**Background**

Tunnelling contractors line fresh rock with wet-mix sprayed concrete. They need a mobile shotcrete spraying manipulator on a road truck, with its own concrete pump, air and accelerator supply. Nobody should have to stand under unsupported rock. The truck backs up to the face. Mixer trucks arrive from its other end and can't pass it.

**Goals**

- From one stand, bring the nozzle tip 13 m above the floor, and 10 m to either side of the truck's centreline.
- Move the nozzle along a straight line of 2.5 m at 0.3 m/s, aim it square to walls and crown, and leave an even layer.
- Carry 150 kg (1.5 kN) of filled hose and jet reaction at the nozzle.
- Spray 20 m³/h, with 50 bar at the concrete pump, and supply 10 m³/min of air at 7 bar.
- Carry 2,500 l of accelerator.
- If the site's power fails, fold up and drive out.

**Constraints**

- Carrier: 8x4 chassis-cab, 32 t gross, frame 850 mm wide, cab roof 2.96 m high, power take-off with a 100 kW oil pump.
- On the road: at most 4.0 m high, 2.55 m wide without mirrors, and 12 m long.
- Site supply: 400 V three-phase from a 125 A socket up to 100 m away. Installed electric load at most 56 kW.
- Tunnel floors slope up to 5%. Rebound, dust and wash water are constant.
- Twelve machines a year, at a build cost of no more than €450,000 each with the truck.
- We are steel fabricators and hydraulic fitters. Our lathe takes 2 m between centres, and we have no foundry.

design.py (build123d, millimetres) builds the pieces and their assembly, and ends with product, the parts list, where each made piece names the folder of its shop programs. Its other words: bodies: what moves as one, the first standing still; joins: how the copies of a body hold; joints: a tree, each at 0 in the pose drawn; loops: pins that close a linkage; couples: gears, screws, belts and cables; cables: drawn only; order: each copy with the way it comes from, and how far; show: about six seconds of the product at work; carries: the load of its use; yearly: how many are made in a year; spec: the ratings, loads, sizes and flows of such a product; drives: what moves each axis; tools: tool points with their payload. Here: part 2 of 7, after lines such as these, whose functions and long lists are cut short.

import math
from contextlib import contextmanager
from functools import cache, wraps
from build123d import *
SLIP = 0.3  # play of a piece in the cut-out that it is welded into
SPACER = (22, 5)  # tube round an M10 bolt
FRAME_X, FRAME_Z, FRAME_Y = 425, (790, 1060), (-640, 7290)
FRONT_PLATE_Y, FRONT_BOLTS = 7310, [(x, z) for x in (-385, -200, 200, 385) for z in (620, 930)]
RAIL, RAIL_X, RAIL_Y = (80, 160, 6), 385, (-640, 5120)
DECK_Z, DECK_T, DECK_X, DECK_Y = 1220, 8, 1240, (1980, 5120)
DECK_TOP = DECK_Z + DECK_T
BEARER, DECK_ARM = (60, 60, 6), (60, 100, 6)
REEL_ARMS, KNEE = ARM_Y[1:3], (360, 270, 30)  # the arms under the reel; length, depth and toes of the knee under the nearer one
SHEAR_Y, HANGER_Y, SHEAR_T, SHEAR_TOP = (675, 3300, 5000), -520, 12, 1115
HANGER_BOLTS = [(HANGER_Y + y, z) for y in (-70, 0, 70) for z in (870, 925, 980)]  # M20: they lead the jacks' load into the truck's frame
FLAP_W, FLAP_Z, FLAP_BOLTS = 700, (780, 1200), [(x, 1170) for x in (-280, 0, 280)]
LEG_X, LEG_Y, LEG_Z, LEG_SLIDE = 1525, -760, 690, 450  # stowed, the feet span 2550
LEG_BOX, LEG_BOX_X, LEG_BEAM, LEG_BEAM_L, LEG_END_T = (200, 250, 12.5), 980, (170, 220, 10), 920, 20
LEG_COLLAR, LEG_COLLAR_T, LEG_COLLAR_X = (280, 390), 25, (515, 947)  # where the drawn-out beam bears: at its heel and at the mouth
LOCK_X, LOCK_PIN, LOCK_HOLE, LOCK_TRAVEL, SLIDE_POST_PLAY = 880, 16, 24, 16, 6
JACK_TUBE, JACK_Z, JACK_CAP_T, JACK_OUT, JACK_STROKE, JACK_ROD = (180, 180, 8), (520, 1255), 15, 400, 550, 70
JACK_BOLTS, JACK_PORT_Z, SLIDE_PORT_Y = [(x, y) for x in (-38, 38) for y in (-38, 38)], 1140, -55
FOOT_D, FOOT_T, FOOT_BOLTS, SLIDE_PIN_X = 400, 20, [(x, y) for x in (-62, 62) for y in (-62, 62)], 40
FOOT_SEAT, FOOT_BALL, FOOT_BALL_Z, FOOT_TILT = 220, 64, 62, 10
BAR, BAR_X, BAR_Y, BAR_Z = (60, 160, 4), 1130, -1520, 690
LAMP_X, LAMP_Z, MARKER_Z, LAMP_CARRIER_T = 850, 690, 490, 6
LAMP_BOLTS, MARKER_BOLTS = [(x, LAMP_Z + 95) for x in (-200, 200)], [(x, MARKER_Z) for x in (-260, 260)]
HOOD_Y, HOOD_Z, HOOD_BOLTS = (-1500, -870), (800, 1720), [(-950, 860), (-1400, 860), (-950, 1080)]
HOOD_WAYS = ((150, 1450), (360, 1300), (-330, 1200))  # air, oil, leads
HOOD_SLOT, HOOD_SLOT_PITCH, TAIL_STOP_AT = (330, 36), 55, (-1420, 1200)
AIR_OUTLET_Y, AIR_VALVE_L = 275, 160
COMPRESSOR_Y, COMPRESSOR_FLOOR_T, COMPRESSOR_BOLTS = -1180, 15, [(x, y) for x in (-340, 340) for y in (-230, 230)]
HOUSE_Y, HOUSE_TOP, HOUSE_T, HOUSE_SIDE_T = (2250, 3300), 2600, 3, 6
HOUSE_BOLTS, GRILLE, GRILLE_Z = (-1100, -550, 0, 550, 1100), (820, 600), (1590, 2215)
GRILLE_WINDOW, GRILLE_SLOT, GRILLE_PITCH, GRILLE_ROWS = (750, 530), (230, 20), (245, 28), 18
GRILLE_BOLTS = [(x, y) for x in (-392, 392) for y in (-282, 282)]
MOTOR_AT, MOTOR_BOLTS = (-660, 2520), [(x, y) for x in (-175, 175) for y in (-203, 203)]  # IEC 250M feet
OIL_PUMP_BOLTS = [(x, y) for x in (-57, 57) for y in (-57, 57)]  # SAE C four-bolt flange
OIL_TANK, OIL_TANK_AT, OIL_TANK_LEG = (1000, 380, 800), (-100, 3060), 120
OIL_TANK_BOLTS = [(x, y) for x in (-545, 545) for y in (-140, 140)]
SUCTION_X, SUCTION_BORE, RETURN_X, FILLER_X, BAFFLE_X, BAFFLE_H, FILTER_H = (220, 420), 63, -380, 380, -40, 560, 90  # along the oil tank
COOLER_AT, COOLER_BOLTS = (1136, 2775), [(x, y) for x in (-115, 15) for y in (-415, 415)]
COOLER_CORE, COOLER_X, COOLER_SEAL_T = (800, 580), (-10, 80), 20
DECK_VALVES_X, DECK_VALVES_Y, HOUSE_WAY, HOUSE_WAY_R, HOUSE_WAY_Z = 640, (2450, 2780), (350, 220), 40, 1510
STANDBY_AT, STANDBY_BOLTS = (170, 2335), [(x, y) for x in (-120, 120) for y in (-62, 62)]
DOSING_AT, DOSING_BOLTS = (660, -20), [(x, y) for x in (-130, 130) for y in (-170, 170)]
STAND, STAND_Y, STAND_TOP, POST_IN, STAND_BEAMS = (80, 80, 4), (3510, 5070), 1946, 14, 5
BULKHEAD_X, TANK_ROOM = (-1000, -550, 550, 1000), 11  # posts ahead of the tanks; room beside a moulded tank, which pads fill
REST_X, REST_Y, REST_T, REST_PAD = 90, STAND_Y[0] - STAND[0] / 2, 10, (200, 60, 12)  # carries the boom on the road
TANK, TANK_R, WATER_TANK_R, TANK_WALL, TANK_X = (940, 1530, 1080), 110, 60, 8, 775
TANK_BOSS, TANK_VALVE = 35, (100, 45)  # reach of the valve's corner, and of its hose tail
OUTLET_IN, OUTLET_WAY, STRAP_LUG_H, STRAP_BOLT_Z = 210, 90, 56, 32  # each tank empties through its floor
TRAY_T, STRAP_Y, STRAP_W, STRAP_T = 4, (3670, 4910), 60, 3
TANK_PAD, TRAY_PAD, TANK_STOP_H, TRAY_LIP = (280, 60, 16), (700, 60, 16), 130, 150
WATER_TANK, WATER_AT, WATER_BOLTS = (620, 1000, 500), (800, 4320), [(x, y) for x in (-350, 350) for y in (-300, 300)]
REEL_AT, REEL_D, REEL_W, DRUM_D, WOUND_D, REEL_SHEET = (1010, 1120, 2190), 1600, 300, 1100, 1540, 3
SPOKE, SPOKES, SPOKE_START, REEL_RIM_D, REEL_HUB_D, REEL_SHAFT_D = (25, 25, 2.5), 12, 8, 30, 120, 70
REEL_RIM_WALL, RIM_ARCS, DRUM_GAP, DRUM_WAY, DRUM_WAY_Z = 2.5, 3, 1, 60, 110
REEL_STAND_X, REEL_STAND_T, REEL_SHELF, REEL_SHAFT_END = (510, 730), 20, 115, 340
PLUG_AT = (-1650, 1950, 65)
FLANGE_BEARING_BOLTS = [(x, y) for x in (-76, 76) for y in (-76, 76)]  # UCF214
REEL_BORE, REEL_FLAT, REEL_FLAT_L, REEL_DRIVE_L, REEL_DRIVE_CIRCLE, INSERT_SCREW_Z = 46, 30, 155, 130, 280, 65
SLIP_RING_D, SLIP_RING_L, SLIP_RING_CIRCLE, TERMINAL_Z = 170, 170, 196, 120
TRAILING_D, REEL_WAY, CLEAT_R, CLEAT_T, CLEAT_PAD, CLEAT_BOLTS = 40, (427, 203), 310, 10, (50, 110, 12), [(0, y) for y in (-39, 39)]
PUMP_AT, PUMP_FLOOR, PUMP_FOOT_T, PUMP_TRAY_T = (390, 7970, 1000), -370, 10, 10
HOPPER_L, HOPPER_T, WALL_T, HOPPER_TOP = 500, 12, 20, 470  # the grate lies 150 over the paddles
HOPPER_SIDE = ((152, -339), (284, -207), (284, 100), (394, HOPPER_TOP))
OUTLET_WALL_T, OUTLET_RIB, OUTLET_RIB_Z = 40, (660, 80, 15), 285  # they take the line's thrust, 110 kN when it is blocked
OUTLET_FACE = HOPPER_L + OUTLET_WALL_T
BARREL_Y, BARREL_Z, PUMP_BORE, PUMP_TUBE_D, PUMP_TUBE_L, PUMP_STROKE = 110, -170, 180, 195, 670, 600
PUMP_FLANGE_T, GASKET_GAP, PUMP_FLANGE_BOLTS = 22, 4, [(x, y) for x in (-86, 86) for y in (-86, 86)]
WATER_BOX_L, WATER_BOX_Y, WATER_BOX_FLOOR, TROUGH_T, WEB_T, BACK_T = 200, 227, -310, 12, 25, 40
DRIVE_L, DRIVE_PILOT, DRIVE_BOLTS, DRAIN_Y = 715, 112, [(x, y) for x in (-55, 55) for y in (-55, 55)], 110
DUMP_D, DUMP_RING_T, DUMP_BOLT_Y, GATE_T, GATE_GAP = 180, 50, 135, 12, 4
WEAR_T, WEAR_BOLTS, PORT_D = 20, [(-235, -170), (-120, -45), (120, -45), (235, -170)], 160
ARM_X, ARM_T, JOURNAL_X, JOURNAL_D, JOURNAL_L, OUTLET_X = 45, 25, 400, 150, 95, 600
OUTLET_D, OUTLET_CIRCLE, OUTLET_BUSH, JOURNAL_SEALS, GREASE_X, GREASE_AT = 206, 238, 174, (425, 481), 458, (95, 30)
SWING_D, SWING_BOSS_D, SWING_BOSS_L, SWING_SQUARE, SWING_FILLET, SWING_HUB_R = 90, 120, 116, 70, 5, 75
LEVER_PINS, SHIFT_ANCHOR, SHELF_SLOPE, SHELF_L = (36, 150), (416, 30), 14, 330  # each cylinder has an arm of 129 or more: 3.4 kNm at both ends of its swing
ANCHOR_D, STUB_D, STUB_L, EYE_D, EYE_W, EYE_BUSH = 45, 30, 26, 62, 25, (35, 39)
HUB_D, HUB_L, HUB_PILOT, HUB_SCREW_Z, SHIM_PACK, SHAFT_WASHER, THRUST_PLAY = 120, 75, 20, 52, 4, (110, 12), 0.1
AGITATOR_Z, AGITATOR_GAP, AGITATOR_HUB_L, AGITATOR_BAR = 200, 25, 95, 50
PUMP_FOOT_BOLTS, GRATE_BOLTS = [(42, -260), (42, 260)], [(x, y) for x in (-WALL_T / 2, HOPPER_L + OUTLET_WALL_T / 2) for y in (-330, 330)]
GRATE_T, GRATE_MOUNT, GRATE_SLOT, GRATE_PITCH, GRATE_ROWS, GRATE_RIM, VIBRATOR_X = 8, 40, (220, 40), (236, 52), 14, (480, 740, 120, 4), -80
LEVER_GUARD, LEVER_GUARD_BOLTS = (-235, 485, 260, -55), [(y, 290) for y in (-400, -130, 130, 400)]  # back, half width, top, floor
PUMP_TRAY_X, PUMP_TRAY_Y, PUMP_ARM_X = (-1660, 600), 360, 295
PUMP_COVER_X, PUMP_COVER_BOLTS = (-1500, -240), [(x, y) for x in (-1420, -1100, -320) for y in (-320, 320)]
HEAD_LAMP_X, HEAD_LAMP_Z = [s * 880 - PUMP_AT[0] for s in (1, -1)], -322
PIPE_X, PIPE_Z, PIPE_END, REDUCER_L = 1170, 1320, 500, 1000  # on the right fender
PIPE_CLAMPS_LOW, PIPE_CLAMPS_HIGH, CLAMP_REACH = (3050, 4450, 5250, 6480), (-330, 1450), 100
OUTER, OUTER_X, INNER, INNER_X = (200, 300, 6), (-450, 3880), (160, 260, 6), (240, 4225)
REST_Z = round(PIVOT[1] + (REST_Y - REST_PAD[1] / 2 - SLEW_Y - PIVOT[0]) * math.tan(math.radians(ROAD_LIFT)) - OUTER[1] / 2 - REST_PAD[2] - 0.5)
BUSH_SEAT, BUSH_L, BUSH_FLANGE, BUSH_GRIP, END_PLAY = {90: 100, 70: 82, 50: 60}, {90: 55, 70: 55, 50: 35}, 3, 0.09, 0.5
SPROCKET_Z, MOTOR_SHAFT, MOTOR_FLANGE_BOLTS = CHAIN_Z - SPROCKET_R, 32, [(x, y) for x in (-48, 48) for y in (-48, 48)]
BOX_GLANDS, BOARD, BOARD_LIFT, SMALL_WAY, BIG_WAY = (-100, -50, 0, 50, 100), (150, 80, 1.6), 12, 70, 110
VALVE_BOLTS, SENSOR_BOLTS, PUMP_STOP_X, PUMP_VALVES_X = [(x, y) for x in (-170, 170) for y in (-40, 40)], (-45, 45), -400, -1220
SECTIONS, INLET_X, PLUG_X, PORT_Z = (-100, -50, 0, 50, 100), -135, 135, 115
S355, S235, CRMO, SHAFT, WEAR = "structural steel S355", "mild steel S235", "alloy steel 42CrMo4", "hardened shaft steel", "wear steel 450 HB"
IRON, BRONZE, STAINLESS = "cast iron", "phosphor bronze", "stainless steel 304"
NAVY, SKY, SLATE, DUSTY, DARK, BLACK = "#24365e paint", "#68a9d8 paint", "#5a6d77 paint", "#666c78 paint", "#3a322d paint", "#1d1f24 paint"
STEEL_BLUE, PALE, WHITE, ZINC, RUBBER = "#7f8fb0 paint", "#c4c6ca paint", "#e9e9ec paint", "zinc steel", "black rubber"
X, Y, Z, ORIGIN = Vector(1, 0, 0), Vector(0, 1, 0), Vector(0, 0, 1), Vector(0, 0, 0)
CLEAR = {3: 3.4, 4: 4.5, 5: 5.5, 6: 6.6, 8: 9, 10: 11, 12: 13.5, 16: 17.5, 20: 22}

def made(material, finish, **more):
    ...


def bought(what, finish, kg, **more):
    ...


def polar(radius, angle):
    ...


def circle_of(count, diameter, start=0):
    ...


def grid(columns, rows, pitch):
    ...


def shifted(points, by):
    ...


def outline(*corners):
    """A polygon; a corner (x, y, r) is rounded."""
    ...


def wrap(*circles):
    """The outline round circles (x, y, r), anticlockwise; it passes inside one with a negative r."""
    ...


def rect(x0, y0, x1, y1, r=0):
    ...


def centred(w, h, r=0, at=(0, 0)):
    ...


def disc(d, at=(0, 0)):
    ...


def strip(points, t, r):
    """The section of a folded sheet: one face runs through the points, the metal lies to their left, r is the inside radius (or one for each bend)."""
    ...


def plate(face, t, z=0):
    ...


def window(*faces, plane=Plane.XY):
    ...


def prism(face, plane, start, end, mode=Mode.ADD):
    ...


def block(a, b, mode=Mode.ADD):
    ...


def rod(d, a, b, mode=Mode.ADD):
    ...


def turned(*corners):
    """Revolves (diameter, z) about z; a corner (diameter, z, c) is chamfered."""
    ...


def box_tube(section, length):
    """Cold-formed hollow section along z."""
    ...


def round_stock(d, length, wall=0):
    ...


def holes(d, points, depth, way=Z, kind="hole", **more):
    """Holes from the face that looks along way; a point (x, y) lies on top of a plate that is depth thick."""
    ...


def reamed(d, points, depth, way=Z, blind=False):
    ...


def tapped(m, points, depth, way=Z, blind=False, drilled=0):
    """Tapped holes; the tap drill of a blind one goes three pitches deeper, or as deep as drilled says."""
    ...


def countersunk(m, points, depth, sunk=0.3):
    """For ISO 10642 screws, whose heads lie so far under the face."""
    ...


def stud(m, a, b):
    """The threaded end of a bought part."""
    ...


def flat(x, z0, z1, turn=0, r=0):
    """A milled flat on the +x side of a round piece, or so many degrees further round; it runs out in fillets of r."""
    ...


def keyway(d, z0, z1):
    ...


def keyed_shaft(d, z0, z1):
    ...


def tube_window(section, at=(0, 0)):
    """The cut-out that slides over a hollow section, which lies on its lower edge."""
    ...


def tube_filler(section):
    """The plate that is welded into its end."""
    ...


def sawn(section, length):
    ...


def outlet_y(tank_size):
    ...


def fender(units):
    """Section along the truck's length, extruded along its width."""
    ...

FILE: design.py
@made(S235, NAVY)
def make_left_fender():
    return fender([])


@made(S235, NAVY)
def make_right_fender():
    return fender(shifted(DOSING_BOLTS, DOSING_AT) + [(PIPE_X - CLAMP_REACH, y + s) for y in PIPE_CLAMPS_HIGH for s in SENSOR_BOLTS])


@made(S235, DUSTY)
def make_mud_flap():
    with BuildPart() as part:
        plate(rect(-FLAP_W / 2, FLAP_Z[0], FLAP_W / 2, FLAP_Z[1], 25), 3)
        holes(CLEAR[8], FLAP_BOLTS, 3)
    return part.part


# ---------------------------------------------------------------- tail


@made(S355, BLACK)
def make_tail_hanger():
    front, back = HANGER_Y + 110, HOOD_Y[0] + 15
    with BuildPart() as part:
        plate(outline((front, 830, 20), (front, SHEAR_TOP, 20), (-1100, SHEAR_TOP, 100), (back, 950, 40), (back, 790, 8), (BAR_Y, 790), (BAR_Y, 590), (-900, 500, 100), (-610, 500, 30), (-585, 830, 20)), SHEAR_T)
        window(tube_window(LEG_BOX, (LEG_Y, LEG_Z)))
        holes(CLEAR[20], HANGER_BOLTS, SHEAR_T)
        tapped(8, HOOD_BOLTS, SHEAR_T)
    return part.part


@made(S355, BLACK)
def make_outrigger_box():
    with BuildPart() as part:
        box_tube(LEG_BOX, 2 * LEG_BOX_X)
        for way in (Y, -Y):
            holes(CLEAR[16], [(0, way.Y * LEG_BOX[1] / 2, LEG_BOX_X + s * SLIDE_PIN_X) for s in (-1, 1)], LEG_BOX[2], way)
        holes(26, [(s * SLIDE_PORT_Y, LEG_BOX[1] / 2, LEG_BOX_X + s * SLIDE_PIN_X) for s in (-1, 1)], LEG_BOX[2], Y)
        tapped(24, [(-LEG_BOX[0] / 2, 0, LEG_BOX_X + s * LOCK_X) for s in (-1, 1)], LEG_BOX[2], -X)
    return part.part


@made(S355, BLACK)
def make_outrigger_collar():
    with BuildPart() as part:
        plate(centred(*LEG_COLLAR, 40), LEG_COLLAR_T)
        window(tube_window(LEG_BOX))
    return part.part


@made(S355, BLACK)
def make_outrigger_beam():
    with BuildPart() as part:
        box_tube(LEG_BEAM, LEG_BEAM_L)
        for s in (-1, 1):  # in both webs, so that one beam serves either side
            holes(LOCK_HOLE, [(s * LEG_BEAM[0] / 2, 0, LEG_X - LEG_SLIDE - JACK_TUBE[0] / 2 - LOCK_X)], LEG_BEAM[2], X * s)
    return part.part


LOCK = "spring locking bolt 16, M24 x 2, with rest position"


@bought(LOCK, ZINC, 0.25)
def make_lock_case():
    with BuildPart() as part:
        with BuildSketch():
            RegularPolygon(16, 6, major_radius=False)
        extrude(amount=50)
        stud(24, (0, 0, 0), (0, 0, -LEG_BOX[2]))
        window(disc(LOCK_PIN + 0.1))
        rod(20.2, (0, 0, 26 - LOCK_TRAVEL), (0, 0, 36), Mode.SUBTRACT)
    return part.part


@bought(LOCK, "black plastic", 0.2)
def make_lock_bolt():
    """Set in its rest while the leg is out; on the road it stands in the beam."""
    tip, knob = 0.5 - LEG_BOX[2], 51 + LOCK_TRAVEL
    with BuildPart() as part:
        turned((0, tip), (LOCK_PIN, tip, 2), (LOCK_PIN, 26), (20, 26), (20, 36), (LOCK_PIN, 36), (LOCK_PIN, knob), (42, knob, 3), (42, knob + 22, 5), (0, knob + 22))
    return part.part


@made(S355, NAVY)
def make_jack_housing():
    with BuildPart() as part:
        box_tube(JACK_TUBE, JACK_Z[1] - JACK_Z[0])
        for way in (Y, -Y):
            holes(30, [way * JACK_TUBE[1] / 2 + Z * (JACK_PORT_Z - JACK_Z[0])], JACK_TUBE[2], way)
    return part.part


@made(S355, BLACK)
def make_outrigger_end():
    with BuildPart() as part:
        plate(tube_filler(LEG_BEAM), LEG_END_T)
        tapped(20, [(0, 0)], LEG_END_T)
    return part.part


@made(S355, NAVY)
def make_jack_cap():
    with BuildPart() as part:
        plate(centred(JACK_TUBE[0] + 14, JACK_TUBE[1] + 14, 20), JACK_CAP_T)
        holes(CLEAR[12], JACK_BOLTS, JACK_CAP_T)
    return part.part


@made(S355, NAVY)
def make_jack_guide():
    with BuildPart() as part:
        plate(centred(JACK_TUBE[0] + 14, JACK_TUBE[1] + 14, 20), JACK_CAP_T)
        window(disc(141))
    return part.part


@made(S355, DUSTY)
def make_jack_foot():
    with BuildPart() as part:
        plate(disc(FOOT_D), FOOT_T)
        countersunk(12, FOOT_BOLTS, FOOT_T)
    return part.part


JACK, SLIDER = "hydraulic jack cylinder 100/70 x 550 with lock valve and ball swivel", "hydraulic cylinder 40/25 x 450 with double lock valve and stowed switch"
JACK_BARREL_L = JACK_Z[1] - JACK_Z[0] + 25


@bought(JACK, NAVY, 28)
def make_jack_barrel():
    with BuildPart() as part:
        turned((0, 0), (140, 0), (140, -35), (116, -35), (116, 45 - JACK_BARREL_L), (140, 45 - JACK_BARREL_L), (140, -JACK_BARREL_L, 2), (JACK_ROD + 0.2, -JACK_BARREL_L), (JACK_ROD + 0.2, -40), (0, -40))
        tapped(12, [(*p, 0) for p in JACK_BOLTS], 25)
    return part.part


@bought(JACK, "chrome", 21)
def make_jack_rod():
    neck = FOOT_BALL_Z + 38
    with BuildPart() as part:
        with Locations((0, 0, FOOT_BALL_Z)):
            Sphere(FOOT_BALL / 2)
        turned((0, FOOT_BALL_Z), (52, FOOT_BALL_Z), (52, neck - 9), (JACK_ROD, neck), (JACK_ROD, JACK_Z[1] - 40 - JACK_OUT), (0, JACK_Z[1] - 40 - JACK_OUT))
    return part.part


@bought(JACK, DUSTY, 7)
def make_jack_socket():
    top = FOOT_BALL_Z + 10
    with BuildPart() as part:
        turned((0, FOOT_T), (FOOT_SEAT, FOOT_T), (FOOT_SEAT, FOOT_T + 18, 2), (140, FOOT_T + 18), (90, top), (0, top))
        with Locations((0, 0, FOOT_BALL_Z)):
            Sphere(FOOT_BALL / 2 + 0.03, mode=Mode.SUBTRACT)
        tapped(12, [(*p, FOOT_T) for p in FOOT_BOLTS], 18, -Z)
    return part.part


SLIDER_L = 620


@bought(SLIDER, BLACK, 6)
def make_slide_barrel():
    with BuildPart() as part:
        rod(40, (0, 0, LEG_BOX[2] - LEG_BOX[1] / 2 + 0.1), (0, 0, LEG_BOX[1] / 2 - LEG_BOX[2] - SLIDE_POST_PLAY))
        rod(38, (0, 0, 0), (40, 0, 0))
        rod(52, (30, 0, 0), (SLIDER_L, 0, 0))
        rod(25.2, (50, 0, 0), (SLIDER_L, 0, 0), Mode.SUBTRACT)
        window(disc(CLEAR[16]))
    return part.part


@bought(SLIDER, "chrome", 3.5)
def make_slide_rod():
    with BuildPart() as part:
        rod(25, (0, 0, 0), (SLIDE_PIN_X + 50 + LEG_SLIDE + JACK_TUBE[0] / 2 + LEG_END_T - LEG_X, 0, 0))
        stud(20, (0, 0, 0), (LEG_END_T - 0.5, 0, 0))
    return part.part


@made(S355, BLACK)
def make_lamp_bar():
    return sawn(BAR, 2 * BAR_X)


@made(S235, BLACK)
def make_lamp_carrier():
    with BuildPart() as part:
        plate(rect(-300, MARKER_Z - 85, 300, LAMP_Z + 115, 20), LAMP_CARRIER_T)
        tapped(6, LAMP_BOLTS + MARKER_BOLTS, LAMP_CARRIER_T)
    return part.part


@bought("rear combination lamp 24 V 12 W", "#8f1f30 plastic", 1.5)
def make_tail_lamp():
    with BuildPart() as part:
        plate(rect(-240, LAMP_Z - 65, 240, LAMP_Z + 108, 15), 4)
        for x in (-160, 0, 160):
            plate(centred(152, 130, 12, (x, LAMP_Z)), 45)
        holes(CLEAR[6], LAMP_BOLTS, 4)
    return part.part


@bought("rear marking plate 565 x 140, ECE 70", "#f0622a plastic", 0.5)
def make_marker_plate():
    with BuildPart() as part:
        plate(centred(565, 140, 10, (0, MARKER_Z)), 4)
        holes(CLEAR[6], MARKER_BOLTS, 4)
    return part.part


@made(S235, BLACK)
def make_compressor_floor():
    with BuildPart() as part:
        plate(centred(2 * FRAME_X, 590), COMPRESSOR_FLOOR_T)
        tapped(12, COMPRESSOR_BOLTS, COMPRESSOR_FLOOR_T)
    return part.part


@bought("screw compressor module 12 m3/min, 7 bar, with hydraulic motor, 80 kW cooler and guarded hydraulic fan", SLATE, 580)
def make_compressor():
    outlet = (HOOD_WAYS[0][0], AIR_OUTLET_Y, HOOD_WAYS[0][1] - HOOD_Z[0])
    with BuildPart() as part:
        plate(centred(740, 520, 20), 14)
        block((-280, -200, 14), (60, 60, 90))
        rod(300, (-320, -70, 230), (120, -70, 230))  # air end
        rod(180, (120, -70, 230), (380, -70, 230))  # motor
        rod(280, (150, 110, 14), (150, 110, 780))  # separator
        rod(120, (-150, -70, 300), (-150, -70, 560))
        rod(260, (-330, -70, 660), (0, -70, 660))  # air filter
        block((-315, -305, 14), (315, -225, 840))  # cooler, with the fan in its cowl, against the hood's slots
        rod(580, (0, -305, 450), (0, -285, 450), Mode.SUBTRACT)
        rod(70, Vector(outlet) - Y * 50, outlet)
        tapped(48, [outlet], 25, Y)
        holes(CLEAR[12], COMPRESSOR_BOLTS, 14)
    return part.part


@bought("solenoid air valve DN40, 24 V 20 W, shut without power, M48 x 2", "brass", 3.5)
def make_air_valve():
    with BuildPart() as part:
        stud(48, (0, 0, 0), (0, 0, -22))
        plate(disc(56), AIR_VALVE_L)
        plate(centred(80, 80, 12), 80, 50)
        rod(46, (0, 0, 90), (100, 0, 90))  # coil
        window(disc(36))
    return part.part


HOOD_X = FRAME_X + SHEAR_T + 3


@made(S235, NAVY)
def make_compressor_hood():
    with BuildPart() as part:
        plate(strip([(-HOOD_X, HOOD_Y[1]), (-HOOD_X, HOOD_Y[0]), (HOOD_X, HOOD_Y[0]), (HOOD_X, HOOD_Y[1])], 3, 6), HOOD_Z[1] - HOOD_Z[0], HOOD_Z[0])
        window(*(centred(*HOOD_SLOT, 10, (x, z)) for x in (-180, 180) for z in range(880, 1620, HOOD_SLOT_PITCH)), plane=Plane.XZ)
        y, z = TAIL_STOP_AT
        holes(CLEAR[5], [(-HOOD_X, y, z + s) for s in SENSOR_BOLTS], 3, -X)
        holes(12, [(-HOOD_X, y, z)], 3, -X)
        for s in (-1, 1):
            holes(CLEAR[8], [(s * HOOD_X, y, z) for y, z in HOOD_BOLTS], 3, X * s)
    return part.part


@made(S235, NAVY)
def make_compressor_wall():
    with BuildPart() as part:
        plate(rect(3 - HOOD_X, SHEAR_TOP + 20, HOOD_X - 3, HOOD_Z[1]), 3)
        window(*(disc(SMALL_WAY, p) for p in HOOD_WAYS))
        window(*(centred(*HOOD_SLOT, 10, (-130, z)) for z in range(1290, 1690, HOOD_SLOT_PITCH)))  # with the gap below, the cooler's inlet
    return part.part


@made(S235, NAVY)
def make_compressor_roof():
    with BuildPart() as part:
        plate(strip([(-HOOD_X - 290, HOOD_Z[1] - 60), (-HOOD_X - 15, HOOD_Z[1]), (HOOD_X + 15, HOOD_Z[1]), (HOOD_X + 15, HOOD_Z[1] - 45)], 3, 6), HOOD_Y[1] - HOOD_Y[0] + 30)
    return part.part


# ---------------------------------------------------------------- power pack

HOUSE_MID, HOUSE_X = sum(HOUSE_Y) / 2, DECK_X - 4 - HOUSE_SIDE_T


@made(S235, NAVY)
def make_housing_half():
    half = HOUSE_Y[1] - HOUSE_MID
    with BuildPart() as part:
        plate(strip([(-half - 55, DECK_TOP), (HOUSE_T - half, DECK_TOP), (HOUSE_T - half, HOUSE_TOP - HOUSE_T), (0, HOUSE_TOP - HOUSE_T)], HOUSE_T, 6), 2 * HOUSE_X, -HOUSE_X)
        holes(CLEAR[8], [(-half - 32, DECK_TOP + HOUSE_T, x) for x in HOUSE_BOLTS], HOUSE_T, Y)
        window(*(centred(*HOUSE_WAY[::-1], HOUSE_WAY_R, (HOUSE_WAY_Z, s * DECK_VALVES_X)) for s in (-1, 1)), plane=Plane.YZ)  # hoses and cables
    return part.part


@made(S235, NAVY)
def make_housing_side():
    with BuildPart() as part:
        plate(rect(HOUSE_Y[0] - HOUSE_MID - 6, DECK_TOP, HOUSE_Y[1] - HOUSE_MID + 6, HOUSE_TOP + 6, 10), HOUSE_SIDE_T)
        for z in GRILLE_Z:
            window(centred(*GRILLE_WINDOW, 20, (0, z)))
            tapped(6, shifted(GRILLE_BOLTS, (0, z)), HOUSE_SIDE_T)
    return part.part


@made(S235, SLATE)
def make_grille():
    with BuildPart() as part:
        plate(centred(*GRILLE, 15), 2)
        window(*(centred(*GRILLE_SLOT, 8, p) for p in grid(3, GRILLE_ROWS, GRILLE_PITCH)))
        holes(CLEAR[6], GRILLE_BOLTS, 2)
    return part.part


MAIN_MOTOR, OIL_PUMP = "three-phase motor 55 kW 400 V 98 A, IEC 250M, with bell housing", "tandem axial piston pump 90 + 70 cm3, 250 + 210 bar, with power limiter set to 51 kW"
ROTOR_X, MAIN_SHAFT, COUPLING_X, BELL_X = 200, 65, (335, 476, 525), 560


@bought(MAIN_MOTOR, "#2f5fa0 paint", 310)
def make_electric_motor():
    with BuildPart() as part:
        plate(centred(420, 480, 15), 25)
        block((-150, -130, 25), (150, 130, 100))
        rod(450, (-300, 0, 250), (330, 0, 250))
        for a in range(0, 181, 15):
            y, z = polar(228, a)
            rod(24, (-280, y, 250 + z), (110, y, 250 + z))  # fins
        rod(480, (-480, 0, 250), (-300, 0, 250))  # fan cowl
        rod(300, (330, 0, 250), (BELL_X, 0, 250))
        for d, x0, x1 in ((261, -ROTOR_X, ROTOR_X), (75.2, ROTOR_X, 330), (260, 330, BELL_X - 30), (127, 330, BELL_X)):
            rod(d, (x0, 0, 250), (x1, 0, 250), Mode.SUBTRACT)
        block((130, -110, 440), (320, 110, 600))  # terminal box
        tapped(12, [(BELL_X, y, 250 + z) for y, z in OIL_PUMP_BOLTS], 30, X)
        holes(CLEAR[20], MOTOR_BOLTS, 25)
    return part.part


@bought(MAIN_MOTOR, "steel", 140)
def make_motor_rotor():
    with BuildPart() as part:
        plate(disc(260), 2 * ROTOR_X - 0.2, 0.1 - ROTOR_X)
        plate(disc(75), COUPLING_X[0])
        keyed_shaft(MAIN_SHAFT, COUPLING_X[0], COUPLING_X[1] - 1)
    return part.part

@bought("jaw coupling 410 Nm, bores 65 and 32", "steel", 9)
def make_shaft_coupling():
    start, middle, end = COUPLING_X
    with BuildPart() as part:
        turned((MAIN_SHAFT, start, 1), (120, start, 2), (120, end, 2), (MOTOR_SHAFT, end, 1), (MOTOR_SHAFT, middle), (MAIN_SHAFT, middle))
        keyway(MAIN_SHAFT, start, middle)
        keyway(MOTOR_SHAFT, middle, end)
    return part.part


@bought(OIL_PUMP, "steel", 1.6)
def make_oil_pump_shaft():
    shoulder = COUPLING_X[2] - BELL_X
    with BuildPart() as part:
        plate(disc(40), 100 - shoulder, shoulder)
        keyed_shaft(MOTOR_SHAFT, COUPLING_X[1] + 2 - BELL_X, shoulder)
    return part.part


@bought(OIL_PUMP, BLACK, 83)
def make_oil_pump():
    with BuildPart() as part:
        plate(disc(126.9), 12, -12)
        plate(centred(150, 150, 15), 20)
        plate(disc(120), 130)
        for z in (130, 330):
            plate(centred(190, 180, 40), 180, z)
            block((-40, 90, z + 40), (40, 140, z + 140))
        plate(disc(130), 20, 310)
        rod(40.2, (0, 0, -12), (0, 0, 100), Mode.SUBTRACT)
        holes(CLEAR[12], OIL_PUMP_BOLTS, 20)
    return part.part


@bought("standby pump 24 V 3 kW, 8 l/min, 210 bar, with fuse, contactor, relief valve and check valves for 250 bar", BLACK, 17)
def make_standby_pump():
    """Runs off the truck's batteries: it works the reel before the plug is in, and stows boom and legs when the mains fails."""
    with BuildPart() as part:
        plate(centred(270, 150, 10), 6)
        block((-60, -45, 6), (110, 45, 40))
        rod(100, (-170, 0, 75), (50, 0, 75))  # motor
        block((50, -45, 30), (170, 45, 120))  # pump and valves
        block((-140, -25, 115), (-70, 25, 165))  # contactor
        holes(CLEAR[8], STANDBY_BOLTS, 6)
    return part.part


OIL_SIDE, OIL_FLOOR = -OIL_TANK[1] / 2, -OIL_TANK[2] / 2
OIL_MOUTHS = {  # fitting, hole, place and the way that it looks; each pump has a suction of its own, and the oil returns beyond the baffle
    "Oil tank trough": [*(("Tank fitting", 90, (OIL_SIDE, OIL_FLOOR + 130, x), -X) for x in SUCTION_X), ("Oil drain", 40, (0, OIL_FLOOR, RETURN_X), -Y)],
    "Oil tank lid": [("Return filter", 120, (0, OIL_FLOOR, RETURN_X), -Y), ("Cleanout cover", 250, (0, OIL_FLOOR, BAFFLE_X), -Y), ("Filler neck", 90, (0, OIL_FLOOR, FILLER_X), -Y)],
}


def oil_tank_shell(mouths):
    length, w, h = OIL_TANK
    with BuildPart() as part:
        plate(strip([(-w / 2, h / 2 - 3), (-w / 2, -h / 2), (w / 2, -h / 2)], 3, 6), length, -length / 2)
        for _, d, at, way in mouths:
            holes(d, [at], 3, way)
    return part.part


@made(STAINLESS, "stainless steel")
def make_oil_tank_trough():
    return oil_tank_shell(OIL_MOUTHS["Oil tank trough"])


@made(STAINLESS, "stainless steel")
def make_oil_tank_lid():
    return oil_tank_shell(OIL_MOUTHS["Oil tank lid"])


@made(STAINLESS, "stainless steel")
def make_oil_tank_end():
    length, w, h = OIL_TANK
    with BuildPart() as part:
        plate(strip([(length / 2, OIL_TANK_LEG + h + 8), (length / 2, 0), (length / 2 + 75, 0)], 4, 6), w + 16, -w / 2 - 8)
        holes(CLEAR[8], [(x, 4, y) for x, y in OIL_TANK_BOLTS if x > 0], 4, Y)
    return part.part


@made(STAINLESS, "stainless steel")
def make_oil_baffle():
    """The oil flows over it and sheds its air; the cut corners let both chambers drain."""
    x, floor = OIL_SIDE + 3, OIL_FLOOR + 3
    with BuildPart() as part:
        plate(outline((x + 50, floor), (-x - 50, floor), (-x - 0.5, floor + 50), (-x - 0.5, floor + BAFFLE_H, 10), (x, floor + BAFFLE_H, 10), (x, floor + 50)), 3)
    return part.part


@bought("weld-in suction flange DN63 with full-bore ball valve, stainless", "stainless steel", 2.3, material=STAINLESS)
def make_tank_fitting():
    with BuildPart() as part:
        turned((SUCTION_BORE, -30), (89.5, -30), (89.5, 0), (120, 0), (120, 6), (86, 6), (86, 60), (SUCTION_BORE, 60))
    return part.part


@bought("weld-in return filter 300 l/min, 10 um, with bypass and drop pipe, stainless", "stainless steel", 6, material=STAINLESS)
def make_return_filter():
    with BuildPart() as part:
        turned((56, -620), (60, -620), (60, -280), (119.5, -260), (119.5, 0), (160, 0), (160, 6), (130, 6), (130, FILTER_H, 8), (38, FILTER_H), (38, 60), (112, 60), (112, -255), (56, -275))
    return part.part


@bought("weld-in clean-out ring 250 with gasketed cover, stainless", "stainless steel", 3, material=STAINLESS)
def make_cleanout_cover():
    with BuildPart() as part:
        turned((236, -10), (249.5, -10), (249.5, 0), (290, 0), (290, 8), (270, 8), (270, 16, 3), (0, 16), (0, 12), (236, 12))
    return part.part


@bought("weld-in drain valve DN25 with cap, stainless", "stainless steel", 0.6, material=STAINLESS)
def make_oil_drain():
    with BuildPart() as part:
        turned((25, -3), (39.5, -3), (39.5, 0), (60, 0), (60, 5), (44, 5), (44, 70, 3), (0, 70), (0, 40), (25, 40))
    return part.part


@bought("weld-in filler neck with strainer and breather cap, stainless", "stainless steel", 0.8, material=STAINLESS)
def make_filler_neck():
    with BuildPart() as part:
        turned((80, -60), (89.5, -60), (89.5, 0), (110, 0), (110, 4), (86, 4), (86, 40), (100, 40), (100, 70, 4), (0, 70), (0, 66), (80, 66))
    return part.part


COOLER_Z = GRILLE_Z[0] - DECK_TOP
COOLER_TOP = COOLER_Z + COOLER_CORE[1] / 2


@bought("air-oil cooler for 250 l/min, with fan 24 V 200 W", "aluminium", 55)  # it sheds 25 kW
def make_oil_cooler():
    (x0, x1), y = COOLER_X, COOLER_CORE[0] / 2
    with BuildPart() as part:
        plate(rect(-140, -y - 35, 40, y + 35, 10), 6)
        block((x0, -y, 6), (40, y, COOLER_Z))
        block((x0, -y, COOLER_TOP - COOLER_CORE[1]), (x1, y, COOLER_TOP))
        rod(520, (-90, 0, COOLER_Z), (x0, 0, COOLER_Z))
        rod(150, (-190, 0, COOLER_Z), (-90, 0, COOLER_Z))
        holes(CLEAR[8], COOLER_BOLTS, 6)
    return part.part


@made("foam", RUBBER)
def make_cooler_seal():
    """Seals the core to the housing's side, so that all its hot air leaves through the grille."""
    with BuildPart() as part:
        plate(centred(*COOLER_CORE, 5), COOLER_SEAL_T)
        window(centred(*GRILLE_WINDOW, 20))
    return part.part


@bought("proportional valve bank for 250 bar, five sections with port relief valves, 24 V 1.2 A coils", "#4a4f57 paint", 24)
def make_valve_bank():
    with BuildPart() as part:
        plate(centred(370, 110, 8), 10)
        block((-150, -50, 10), (150, 50, 95))
        for x in SECTIONS:
            rod(40, (x, -115, 55), (x, 115, 55))  # solenoids
        for x in (INLET_X, *SECTIONS, PLUG_X):
            plate(centred(24, 68, 11, (x, 0)), PORT_Z - 95, 95)  # pairs of ports, and the plug of the coils
        holes(CLEAR[8], VALVE_BOLTS, 10)
    return part.part


@bought("peristaltic dosing pump 960 l/h, 12 bar, with hydraulic motor and flowmeter", STEEL_BLUE, 95)
def make_dosing_pump():
    with BuildPart() as part:
        plate(centred(310, 400, 15), 10)
        block((-80, -190, 10), (80, 100, 250))
        rod(390, (0, -200, 370), (0, -70, 370))
        rod(290, (0, -215, 370), (0, -200, 370))
        for x, z in circle_of(8, 345, 22.5):
            rod(24, (x, -212, 370 + z), (x, -200, 370 + z))
        rod(200, (0, -70, 370), (0, 230, 370))
        for z in (240, 500):
            rod(60, (0, -135, z), (250, -135, z))
        holes(CLEAR[8], DOSING_BOLTS, 10)
    return part.part


# ---------------------------------------------------------------- tanks

STAND_X, STAND_MID, TANK_INNER_X = TANK_X + TANK[0] / 2, sum(STAND_Y) / 2, TANK_X - TANK[0] / 2


@made(S235, NAVY)
def make_stand_post():
    return sawn(STAND, STAND_TOP - STAND[1] - DECK_TOP)


@made(S235, NAVY)
def make_stand_side():
    with BuildPart() as part:
        box_tube(STAND, STAND_Y[1] - STAND_Y[0])
        for way in (X, -X):
            holes(SPACER[0] + 0.2, [way * STAND[0] / 2 + Z * (y - STAND_Y[0]) for y in STRAP_Y], STAND[2], way)
    return part.part


@made(S235, NAVY)
def make_crush_tube():
    with BuildPart() as part:
        round_stock(SPACER[0], STAND[0], SPACER[1])
    return part.part


@made(S235, NAVY)
def make_stand_beam():
    return sawn(STAND, 2 * (STAND_X - STAND[0]))


@made(S235, NAVY)
def make_tank_tray():
    half = (STAND_Y[1] - STAND_Y[0]) / 2
    with BuildPart() as part:
        plate(strip([(-half, TRAY_LIP), (-half, 0), (half, 0), (half, TRAY_LIP)], TRAY_T, 6), 2 * STAND_X - 20, 10 - STAND_X)
        holes(OUTLET_WAY, [(outlet_y(TANK), TRAY_T, s * TANK_X) for s in (-1, 1)], TRAY_T, Y)
    return part.part


def tank_body(size, r, inset=0):
    """Outside of a tank, or with an inset its inside."""
    with BuildPart() as part:
        with Locations((0, 0, size[2] / 2)):
            Box(*(s - 2 * inset for s in size))
        fillet(part.edges(), r - inset)
    return part.part


def tank(size, r):
    with BuildPart() as part:
        add(tank_body(size, r))
        add(tank_body(size, r, TANK_WALL), mode=Mode.SUBTRACT)
        holes(100, [(0, 0, size[2])], TANK_WALL + 1)
        rod(60, (0, outlet_y(size), 1), (0, outlet_y(size), -TANK_BOSS))
        tapped(33, [(0, outlet_y(size), -TANK_BOSS)], TANK_BOSS + TANK_WALL, -Z)
    return part.part


@bought("polyethylene chemical tank 1450 l, bottom outlet", "#8d8b90 plastic", 56, material="HDPE")
def make_accelerator_tank():
    return tank(TANK, TANK_R)


@bought("polyethylene water tank 280 l, bottom outlet", "#e4e4e0 plastic", 20, material="HDPE")
def make_water_tank():
    return tank(WATER_TANK, WATER_TANK_R)


@bought("vented tank cap, 100 mm, push-in", "#2b3038 plastic", 0.3, material="rubber EPDM")
def make_tank_cap():
    with BuildPart() as part:
        turned((0, -20), (96, -20), (105, -11), (100, -TANK_WALL), (100, 0), (150, 0), (150, 22, 5), (0, 22))
    return part.part


@bought("three-way ball valve DN25 with hose tail and drain spout, M33 x 2, stainless", "stainless steel", 0.9)
def make_tank_valve():
    reach, tail = TANK_VALVE
    with BuildPart() as part:
        plate(disc(46), reach + 20)
        rod(32, (0, 0, reach), (tail, 0, reach))
        rod(32, (0, 0, reach), (0, 0, reach + tail))
        rod(24, (0, 0, reach + 20), (0, 0, reach + tail), Mode.SUBTRACT)
        block((-36, -8, 40), (-20, 8, 56))
        block((-40, -8, 40), (-36, 8, reach + 30))  # lever
        stud(33, (0, 0, 0), (0, 0, -35))
        rod(25, (0, 0, -35), (0, 0, reach + 12), Mode.SUBTRACT)
        rod(24, (0, 0, reach), (tail, 0, reach), Mode.SUBTRACT)
    return part.part


@made(S235, "#4d5260 paint")
def make_tank_strap():
    """Its slot takes up the tank's height."""
    low, bed = STAND_TOP - STAND[1] - 5, STAND_TOP + TRAY_T
    with BuildPart() as part:
        plate(strip([(TANK_INNER_X, bed + 10), (TANK_INNER_X, bed + TANK[2]), (STAND_X, bed + TANK[2]), (STAND_X, low)], STRAP_T, TANK_R), STRAP_W, -STRAP_W / 2)
        window(centred(CLEAR[10] + 2 * TANK_ROOM, CLEAR[10], 5, (STAND_TOP - STAND[1] / 2, 0)), plane=Plane.YZ)
        holes(CLEAR[10], [(TANK_INNER_X - STRAP_T, bed + STRAP_BOLT_Z, 0)], STRAP_T, -X)
    return part.part


@made(S235, NAVY)
def make_strap_lug():
    with BuildPart() as part:
        plate(outline((-50, 0), (50, 0), (30, STRAP_LUG_H, 10), (-30, STRAP_LUG_H, 10)), DECK_T)
        tapped(10, [(0, STRAP_BOLT_Z)], DECK_T)
    return part.part


@made(S235, NAVY)
def make_tank_stop():
    with BuildPart() as part:
        plate(outline((-200, 0), (200, 0), (150, TANK_STOP_H, 20), (-150, TANK_STOP_H, 20)), DECK_T)
    return part.part


@made(S235, NAVY)
def make_water_tank_strap():
    w, h = WATER_TANK[0] / 2 + TANK_ROOM, WATER_TANK[2] + TANK_ROOM
    with BuildPart() as part:
        plate(strip([(-w - 59, 0), (-w, 0), (-w, h), (w, h), (w, 0), (w + 59, 0)], 3, (6, WATER_TANK_R, WATER_TANK_R, 6)), STRAP_W, -STRAP_W / 2)
        holes(CLEAR[8], [(x, 3, 0) for x, y in WATER_BOLTS if y > 0], 3, Y)
    return part.part


@bought("sponge rubber strip 280 x 60 x 16, self-adhesive", RUBBER, 0.05, material="foam")
def make_tank_pad():
    with BuildPart() as part:
        plate(centred(*TANK_PAD[:2]), TANK_PAD[2])
    return part.part


@bought("sponge rubber strip 700 x 60 x 16, self-adhesive", RUBBER, 0.12, material="foam")
def make_tray_pad():
    with BuildPart() as part:
        plate(centred(*TRAY_PAD[:2]), TRAY_PAD[2])
    return part.part


@made(S235, NAVY)
def make_rest_post():
    return sawn(STAND, REST_Z - REST_T - STAND_TOP + STAND[1])


@made(S235, NAVY)
def make_rest_fork():
    x = OUTER[0] / 2 + REST_T + 35
    with BuildPart() as part:
        plate(strip([(-x - 25, REST_Z + 80), (-x, REST_Z - REST_T), (x, REST_Z - REST_T), (x + 25, REST_Z + 80)], REST_T, 15), STAND[0] - 10, 5 - STAND[0] / 2)
    return part.part


@bought("rubber pad 200 x 60 x 12", RUBBER, 0.17, material="rubber NR")
def make_rest_pad():
    with BuildPart() as part:
        plate(centred(*REST_PAD[:2], 5), REST_PAD[2])
    return part.part


# ---------------------------------------------------------------- cable reel, along its shaft

REEL_FACE = REEL_W / 2 + REEL_SHEET
SPOKE_L = (REEL_D - REEL_HUB_D) / 2 - REEL_RIM_D


@made(S235, NAVY)
def make_reel_stand():
    """Its two legs stand on deck arms."""
    foot, (rear, front) = DECK_TOP - REEL_AT[2], (y - REEL_AT[1] + s * DECK_ARM[0] / 2 for y, s in zip(REEL_ARMS, (-1, 1)))
    with BuildPart() as part:
        plate(wrap((rear, foot), (front, foot), (0, 0, 170)), REEL_STAND_T)
        window(outline((rear + 140, foot + 90, 30), (front - 180, foot + 90, 30), (200, -280, 30), (-150, -280, 30)), disc(REEL_SHAFT_D + 20))
        tapped(16, FLANGE_BEARING_BOLTS, REEL_STAND_T)
        tapped(12, circle_of(4, REEL_DRIVE_CIRCLE), REEL_STAND_T)
    return part.part


@made(S235, NAVY)
def make_reel_shelf():
    with BuildPart() as part:
        plate(rect(REEL_STAND_X[0] + REEL_STAND_T, -160, REEL_STAND_X[1], 160), 10)
    return part.part


@made(S355, NAVY)
def make_reel_shaft():
    """Ground to h7 from end to end, and left bare under the bearings and the drive. The whole cable runs through it to the slip ring on its end."""
    with BuildPart() as part:
        round_stock(REEL_SHAFT_D, REEL_AT[0] + REEL_W / 2 - REEL_SHAFT_END, (REEL_SHAFT_D - REEL_BORE) / 2)
        for turn in (0, 180):
            flat(REEL_FLAT, 0, REEL_FLAT_L, turn)
    return part.part


@made(S355, NAVY)
def make_reel_hub():
    z = REEL_FACE + SPOKE[1]
    with BuildPart() as part:
        round_stock(REEL_HUB_D, 2 * z, (REEL_HUB_D - REEL_SHAFT_D) / 2)
    return part.part


@made(S235, SKY)
def make_reel_disc():
    with BuildPart() as part:
        plate(disc(DRUM_D + 20), REEL_SHEET)
        window(disc(REEL_HUB_D + SLIP), disc(BIG_WAY, polar(*REEL_WAY)))
    return part.part


@made(S235, SKY)
def make_cleat_pad():
    with BuildPart() as part:
        plate(centred(*CLEAT_PAD[:2], 8), CLEAT_PAD[2])
        tapped(10, CLEAT_BOLTS, CLEAT_PAD[2])
    return part.part


@bought(f"lined saddle cleat for a cable of {TRAILING_D}", ZINC, 0.3)
def make_cable_cleat():
    """Anchors the cable's inner end, ahead of shaft and slip ring."""
    r = TRAILING_D / 2
    with BuildPart() as part:
        plate(centred(CLEAT_PAD[0] - 10, CLEAT_PAD[1] - 6, 5), CLEAT_T)
        prism(outline((-r - 6, 0), (r + 6, 0), (r + 6, TRAILING_D + 6, r + 5), (-r - 6, TRAILING_D + 6, r + 5)), Plane.YZ, 5 - CLEAT_PAD[0] / 2, CLEAT_PAD[0] / 2 - 5)
        window(outline((-r, -1), (r, -1), (r, TRAILING_D, r - 1), (-r, TRAILING_D, r - 1)), plane=Plane.YZ)
        holes(CLEAR[10], CLEAT_BOLTS, CLEAT_T)
    return part.part


def drum_way(rise=0):
    """Where the cable's inner end goes into the drum, looking outward."""
    x, y = polar(1, REEL_WAY[1])
    return aim((*polar(DRUM_D / 2 + rise, REEL_WAY[1]), DRUM_WAY_Z), Vector(x, y, 0))


@made(S235, SKY)
def make_reel_drum():
    with BuildPart() as part:
        plate(disc(DRUM_D), REEL_W, -REEL_W / 2)
        window(disc(DRUM_D - 2 * REEL_SHEET), rect(0, -DRUM_GAP / 2, DRUM_D, DRUM_GAP / 2))
        with Locations(drum_way()):
            Cylinder(DRUM_WAY / 2, 12, mode=Mode.SUBTRACT)
    return part.part


@made(S235, "#2c4a78 paint")
def make_reel_spoke():
    return sawn(SPOKE, SPOKE_L)


@made(S235, "#6b6468 paint")
def make_reel_rim():
    with BuildPart() as part:
        with BuildSketch(Plane.XZ):
            with Locations(((REEL_D - REEL_RIM_D) / 2, 0)):
                Circle(REEL_RIM_D / 2)
                Circle(REEL_RIM_D / 2 - REEL_RIM_WALL, mode=Mode.SUBTRACT)
        revolve(axis=Axis.Z, revolution_arc=360 / RIM_ARCS)
    return part.part


@bought("trailing cable 3 x 95 + 3 G 16 mm2, PUR reeling type, 90 C cores, 301 A laid out, 400 V, 130 m, wound", "#cdc2b9 plastic", 510, material="TPU")
def make_trailing_cable():
    """Three phases, and the earth split into their gaps. It is sized for spraying with all five layers on the drum, DIN VDE 0298-4."""
    turns, r = 5, WOUND_D / 2
    pitch = REEL_W / turns
    crown = [c for k in range(turns) for c in ((r - 14, k * pitch - REEL_W / 2), *((r - dip, (k + at) * pitch - REEL_W / 2) for dip, at in ((4, 0.15), (0, 0.38), (0, 0.62), (4, 0.85))))]
    with BuildPart() as part:
        revolve(Plane.XZ * outline((DRUM_D / 2, -REEL_W / 2), *crown, (r - 14, REEL_W / 2), (DRUM_D / 2, REEL_W / 2)), Axis.Z)
        with Locations(drum_way()):
            Cylinder(DRUM_WAY / 2 + 5, 12, mode=Mode.SUBTRACT)  # the first turn rises over the grommet
    return part.part


@bought("CEE plug 125 A 400 V, three poles and earth, with reducing pin lugs for 95 mm2", "red plastic", 1.4)
def make_mains_plug():
    with BuildPart() as part:
        turned((0, 0), (50, 0), (56, 50), (100, 110), (100, 210), (2 * PLUG_AT[2], 210), (2 * PLUG_AT[2], 240), (82, 240), (82, 310), (0, 310))
    return part.part


UCF, SLIP_RING, REEL_DRIVE = "flange bearing UCF214", "end-of-shaft slip ring 4 x 160 A, IP65, terminals for 95 mm2, with geared last-turns switch", "hydraulic motor with bevel gearbox and brake, through hollow shaft 70, 1500 Nm"


@bought(UCF, "#2f5fa0 paint", 4.5)
def make_bearing_housing():
    with BuildPart() as part:
        plate(centred(193, 193, 20), 22)
        plate(disc(160), 54)
        window(disc(90.2))
        holes(CLEAR[16], FLANGE_BEARING_BOLTS, 22)
    return part.part


@bought(UCF, "steel", 1.3)
def make_bearing_insert():
    with BuildPart() as part:
        turned((REEL_SHAFT_D, 2), (90, 2), (90, 75, 1), (REEL_SHAFT_D, 75, 1))
        tapped(10, [(45, 0, INSERT_SCREW_Z)], 11, X)
    return part.part


def reel_shaft_hole():
    return disc(REEL_SHAFT_D + 0.05) & centred(2 * REEL_FLAT + 0.05, 2 * REEL_SHAFT_D)


@bought(SLIP_RING, PALE, 9)
def make_slip_ring_case():
    with BuildPart() as part:
        turned((80, 5), (80, 0), (220, 0), (220, 10), (SLIP_RING_D, 10), (SLIP_RING_D, SLIP_RING_L, 10), (0, SLIP_RING_L), (0, SLIP_RING_L - 10), (100.2, SLIP_RING_L - 10), (100.2, 5))
        holes(CLEAR[8], circle_of(4, SLIP_RING_CIRCLE, 45), 10)
    return part.part


@bought(SLIP_RING, "brass", 4)
def make_slip_ring_rotor():
    """The shaft's flats turn it; the cable's cores end on four terminals in its hollow, the three earths on one."""
    with BuildPart() as part:
        plate(disc(100), SLIP_RING_L - 15, 5)
        prism(reel_shaft_hole(), Plane.XY, 0, 45, Mode.SUBTRACT)
        rod(80, (0, 0, 45), (0, 0, TERMINAL_Z), Mode.SUBTRACT)
    return part.part


REEL_MOTOR_L, SLIP_RING_X = 300, REEL_STAND_X[0] - REEL_DRIVE_L


def reel_motor_place():
    """It stands out of the gearbox, forward and down."""
    return Plane(origin=Z * 75, z_dir=X + Y)


@bought(REEL_DRIVE, BLACK, 38)
def make_reel_drive():
    with BuildPart() as part:
        turned((80, 0), (310, 0), (310, 14), (220, 14), (220, REEL_DRIVE_L), (80, REEL_DRIVE_L), (80, 110), (100.2, 110), (100.2, 20), (80, 20))
        prism(disc(100), reel_motor_place(), 90, REEL_MOTOR_L)
        tapped(8, [(*p, REEL_DRIVE_L) for p in circle_of(4, SLIP_RING_CIRCLE, 45)], 16)
        holes(CLEAR[12], circle_of(4, REEL_DRIVE_CIRCLE), 14)
    return part.part


@bought(REEL_DRIVE, "steel", 3)
def make_reel_drive_sleeve():
    with BuildPart() as part:
        plate(disc(100), 90, 20)
        window(reel_shaft_hole())
    return part.part


# ---------------------------------------------------------------- concrete pump and line

BARRELS = [(-BARREL_Y, BARREL_Z), (BARREL_Y, BARREL_Z)]
HUB_SQUARE = (SWING_SQUARE + 0.04, SWING_SQUARE + 0.04, 6)
WALL_FOOT = PUMP_FLOOR + PUMP_FOOT_T
WATER_BOX_X = -WALL_T - PUMP_TUBE_L - WALL_T
DRIVE_X = WATER_BOX_X - WATER_BOX_L - BACK_T
WATER_BOX_MID = WATER_BOX_X - WATER_BOX_L / 2
LID_BOLTS = [(x, y) for x in (WATER_BOX_X + WALL_T / 2, DRIVE_X + BACK_T / 2) for y in (-BARREL_Y, BARREL_Y)]
PUMP_FEET = ((-WALL_T / 2, 180), (HOPPER_L + OUTLET_WALL_T / 2, 0), (WATER_BOX_X + WALL_T / 2, 180), (DRIVE_X + BACK_T / 2, 180))  # place, turn
LEVER_X = -SWING_BOSS_L - BUSH_FLANGE - THRUST_PLAY - ARM_T
SHAFT_X = (LEVER_X + ARM_T - HUB_L + SHIM_PACK, ARM_X + HUB_L)
SHIFT_X = LEVER_X - 5 - STUB_L / 2
PUMP_ARM_END, PUMP_ARM_Z = PUMP_AT[1] + PUMP_TRAY_Y - 25, PUMP_AT[2] + PUMP_FLOOR - PUMP_TRAY_T - RAIL[1] / 2


def pump_foot_bolts():
    return [(x0 + (x if turn == 0 else -x), y) for x0, turn in PUMP_FEET for x, y in PUMP_FOOT_BOLTS]


@made(S355, NAVY)
def make_pump_back_plate():
    with BuildPart() as part:
        plate(rect(-FRAME_X, PUMP_ARM_Z - RAIL[1] / 2 - 30, FRAME_X, 1000, 30), 15)
        window(centred(260, 220, 40, (0, 780)))
        holes(CLEAR[20], FRONT_BOLTS, 15)
    return part.part


@made(S355, NAVY)
def make_pump_arm():
    return sawn(RAIL, PUMP_ARM_END - FRONT_PLATE_Y - 15)


@made(S235, NAVY)
def make_pump_tray():
    y, z = PUMP_TRAY_Y + PUMP_TRAY_T, PUMP_FLOOR - PUMP_TRAY_T
    with BuildPart() as part:
        plate(strip([(-y, z + 90), (-y, z), (y, z), (y, z + 90)], PUMP_TRAY_T, 15), PUMP_TRAY_X[1] - PUMP_TRAY_X[0], PUMP_TRAY_X[0])
        tapped(10, [(y, PUMP_FLOOR, x) for x, y in pump_foot_bolts()], PUMP_TRAY_T, Y)
        tapped(8, [(y, PUMP_FLOOR, x) for x, y in PUMP_COVER_BOLTS], PUMP_TRAY_T, Y)
        tapped(10, [(y, HEAD_LAMP_Z, x) for x in HEAD_LAMP_X], PUMP_TRAY_T, X)
        window(centred(2 * DUMP_BOLT_Y + 70, DUMP_D + 70, 80, (0, -HOPPER_L / 2)), disc(80, (DRAIN_Y, -WATER_BOX_MID)), plane=Plane(origin=ORIGIN, x_dir=X, z_dir=Y))
    return part.part


@bought("road headlamp 24 V 70 W, ECE R112, M10 stud", "#2d3338 plastic", 1.2)
def make_head_lamp():
    """The pump hides the truck's own."""
    with BuildPart() as part:
        plate(disc(40), 12)
        plate(centred(180, 100, 25), 80, 12)
        stud(10, (0, 0, 0), (0, 0, -PUMP_TRAY_T))
    return part.part


@made(S235, NAVY)
def make_pump_cover():
    low, top = PUMP_FLOOR, 0
    with BuildPart() as part:
        plate(strip([(-342, low), (-292, low), (-292, top), (292, top), (292, low), (342, low)], 3, 6), PUMP_COVER_X[1] - PUMP_COVER_X[0], PUMP_COVER_X[0])
        holes(CLEAR[8], [(y, low + 3, x) for x, y in PUMP_COVER_BOLTS], 3, Y)
        holes(CLEAR[8], [(y, top + 3, PUMP_VALVES_X + x) for x, y in VALVE_BOLTS], 3, Y)
        holes(CLEAR[5], [(y, top + 3, PUMP_STOP_X) for y in SENSOR_BOLTS], 3, Y)
        holes(CLEAR[8], [(y, top + 3, x) for x, y in LID_BOLTS], 3, Y)
        window(centred(2 * (WATER_BOX_Y - TROUGH_T), WATER_BOX_L, 6, (0, -WATER_BOX_MID)), plane=Plane(origin=ORIGIN, x_dir=X, z_dir=Y))
    return part.part


@made(S235, NAVY)
def make_water_box_lid():
    """Under it the box is filled, and the pistons are uncoupled and lifted out."""
    with BuildPart() as part:
        plate(rect(DRIVE_X - 5, -WATER_BOX_Y - 10, WATER_BOX_X + WALL_T + 10, WATER_BOX_Y + 10, 15), 3)
        holes(CLEAR[8], LID_BOLTS, 3)
    return part.part


@made(S235, NAVY)
def make_pump_foot():
    with BuildPart() as part:
        plate(rect(-30, -288, 65, 288, 10), PUMP_FOOT_T)
        holes(CLEAR[10], PUMP_FOOT_BOLTS, PUMP_FOOT_T)
    return part.part


def barrel_seats():
    window(*(disc(PUMP_TUBE_D + SLIP, p) for p in BARRELS))
    tapped(16, [p for b in BARRELS for p in shifted(PUMP_FLANGE_BOLTS, b)], WALL_T)


def hopper_wall(t, *ear):
    half = [(275, WALL_FOOT), (300, -220, 30), *ear, (415, HOPPER_TOP)]
    plate(outline(*half, *((-p[0], *p[1:]) for p in half[::-1])), t)
    tapped(10, [(y, HOPPER_TOP, t / 2) for y in sorted({y for _, y in GRATE_BOLTS})], 20, Y, blind=True)

@made(S355, NAVY)
def make_hopper_inlet_wall():
    with BuildPart() as part:
        _, half, top, floor = LEVER_GUARD
        hopper_wall(WALL_T, (300, floor - 10, 20), (half + 5, floor - 10, 10), (half + 5, top + 60, 30))
        barrel_seats()
        window(disc(SWING_BOSS_D + SLIP), disc(40.4, (0, AGITATOR_Z)), *(disc(20 + SLIP, (s * SHIFT_ANCHOR[0], SHIFT_ANCHOR[1])) for s in (-1, 1)))
        tapped(12, WEAR_BOLTS, WALL_T)
        tapped(8, [(y, AGITATOR_Z) for y in (-34, 34)] + LEVER_GUARD_BOLTS, WALL_T)
    return part.part


@made(S355, NAVY)
def make_hopper_outlet_wall():
    with BuildPart() as part:
        hopper_wall(OUTLET_WALL_T, (300, 90, 60))
        reamed(OUTLET_D, [(0, 0)], OUTLET_WALL_T)  # in line with the swing boss, after welding
        reamed(83, [(0, AGITATOR_Z)], OUTLET_WALL_T)
        tapped(12, circle_of(6, OUTLET_CIRCLE) + shifted(MOTOR_FLANGE_BOLTS, (0, AGITATOR_Z)), OUTLET_WALL_T)
    return part.part


@made(S355, NAVY)
def make_outlet_rib():
    """Stiffens the wall between the motor and its free top edge."""
    length, depth, t = OUTLET_RIB
    with BuildPart() as part:
        plate(outline((0, -length / 2), (20, -length / 2, 5), (depth, -length / 4, 50), (depth, length / 4, 50), (20, length / 2, 5), (0, length / 2)), t)
    return part.part


@made(S235, NAVY)
def make_hopper_side():
    with BuildPart() as part:
        plate(strip([(0, HOPPER_SIDE[0][1]), *HOPPER_SIDE[:-1], (HOPPER_SIDE[-1][0] - 2, HOPPER_TOP - 5)], HOPPER_T, 12), HOPPER_L, -HOPPER_L / 2)
        window(disc(DUMP_D), plane=Plane.XZ)
    return part.part


DUMP_BOLTS = [(0, s * DUMP_BOLT_Y) for s in (-1, 1)]


def dump_outline():
    r = DUMP_D / 2 + 25
    return wrap((*DUMP_BOLTS[0], 25), (0, 0, r), (*DUMP_BOLTS[1], 25), (0, 0, r))


@made(S235, NAVY)
def make_dump_ring():
    with BuildPart() as part:
        plate(dump_outline(), DUMP_RING_T)
        window(disc(DUMP_D))
        tapped(16, [(*p, 0) for p in DUMP_BOLTS], 30, -Z, blind=True)
    return part.part


@made(S355, NAVY)
def make_dump_gate():
    """With its two bolts slack it swings 120 degrees about one of them, away from the carrier's arm, and the hopper runs empty."""
    with BuildPart() as part:
        plate(dump_outline(), GATE_T)
        plate(rect(10, DUMP_BOLT_Y - 25, 38, PUMP_TRAY_Y - 40, 10), GATE_T)  # handle
        window(rect(-80, DUMP_BOLT_Y - 9, 9, DUMP_BOLT_Y + 9, 8.5))
        holes(CLEAR[16], DUMP_BOLTS[:1], GATE_T)
    return part.part


@made("rubber NBR", RUBBER)
def make_gate_gasket():
    with BuildPart() as part:
        plate(disc(DUMP_D + 40), GATE_GAP + 1)
    return part.part


@made(S355, DUSTY)
def make_grate():
    with BuildPart() as part:
        half = [(OUTLET_FACE + 5, 395, 15), (-35, 395, 15), (-35, 75, 15), (VIBRATOR_X - 60, 75, 15)]
        plate(outline(*half, *((x, -y, r) for x, y, r in half[::-1])), GRATE_T)
        window(*(centred(*GRATE_SLOT, 8, p) for p in shifted(grid(2, GRATE_ROWS, GRATE_PITCH), (HOPPER_L / 2, 0))))
        holes(CLEAR[10], GRATE_BOLTS, GRATE_T)
        tapped(8, [(VIBRATOR_X, y) for y in SENSOR_BOLTS], GRATE_T)
    return part.part


@made(S235, DUSTY)
def make_grate_rim():
    """Two of them keep the heap on the grate."""
    w, h, depth, t = GRATE_RIM
    with BuildPart() as part:
        plate(strip([(-w / 2, h / 2 - t), (-w / 2, -h / 2), (w / 2, -h / 2)], t, 6), depth)
    return part.part


@bought("rubber mount 40 x 40 with steel ends, M10 stud and M10 thread", RUBBER, 0.11, material="rubber NR")
def make_grate_mount():
    """On four of them the vibrator shakes the grate, and not the pump."""
    with BuildPart() as part:
        plate(disc(GRATE_MOUNT), GRATE_MOUNT)
        stud(10, (0, 0, 0), (0, 0, -15))
        tapped(10, [(0, 0, GRATE_MOUNT)], 16)
    return part.part


@bought("vibrator 24 V 100 W", "#d9772a paint", 5)
def make_vibrator():
    with BuildPart() as part:
        plate(centred(116, 90, 8), 8)
        block((-25, -40, 8), (25, 40, 30))
        rod(66, (0, -70, 50), (0, 70, 50))
        holes(CLEAR[8], [(x, 0) for x in SENSOR_BOLTS], 8)
    return part.part
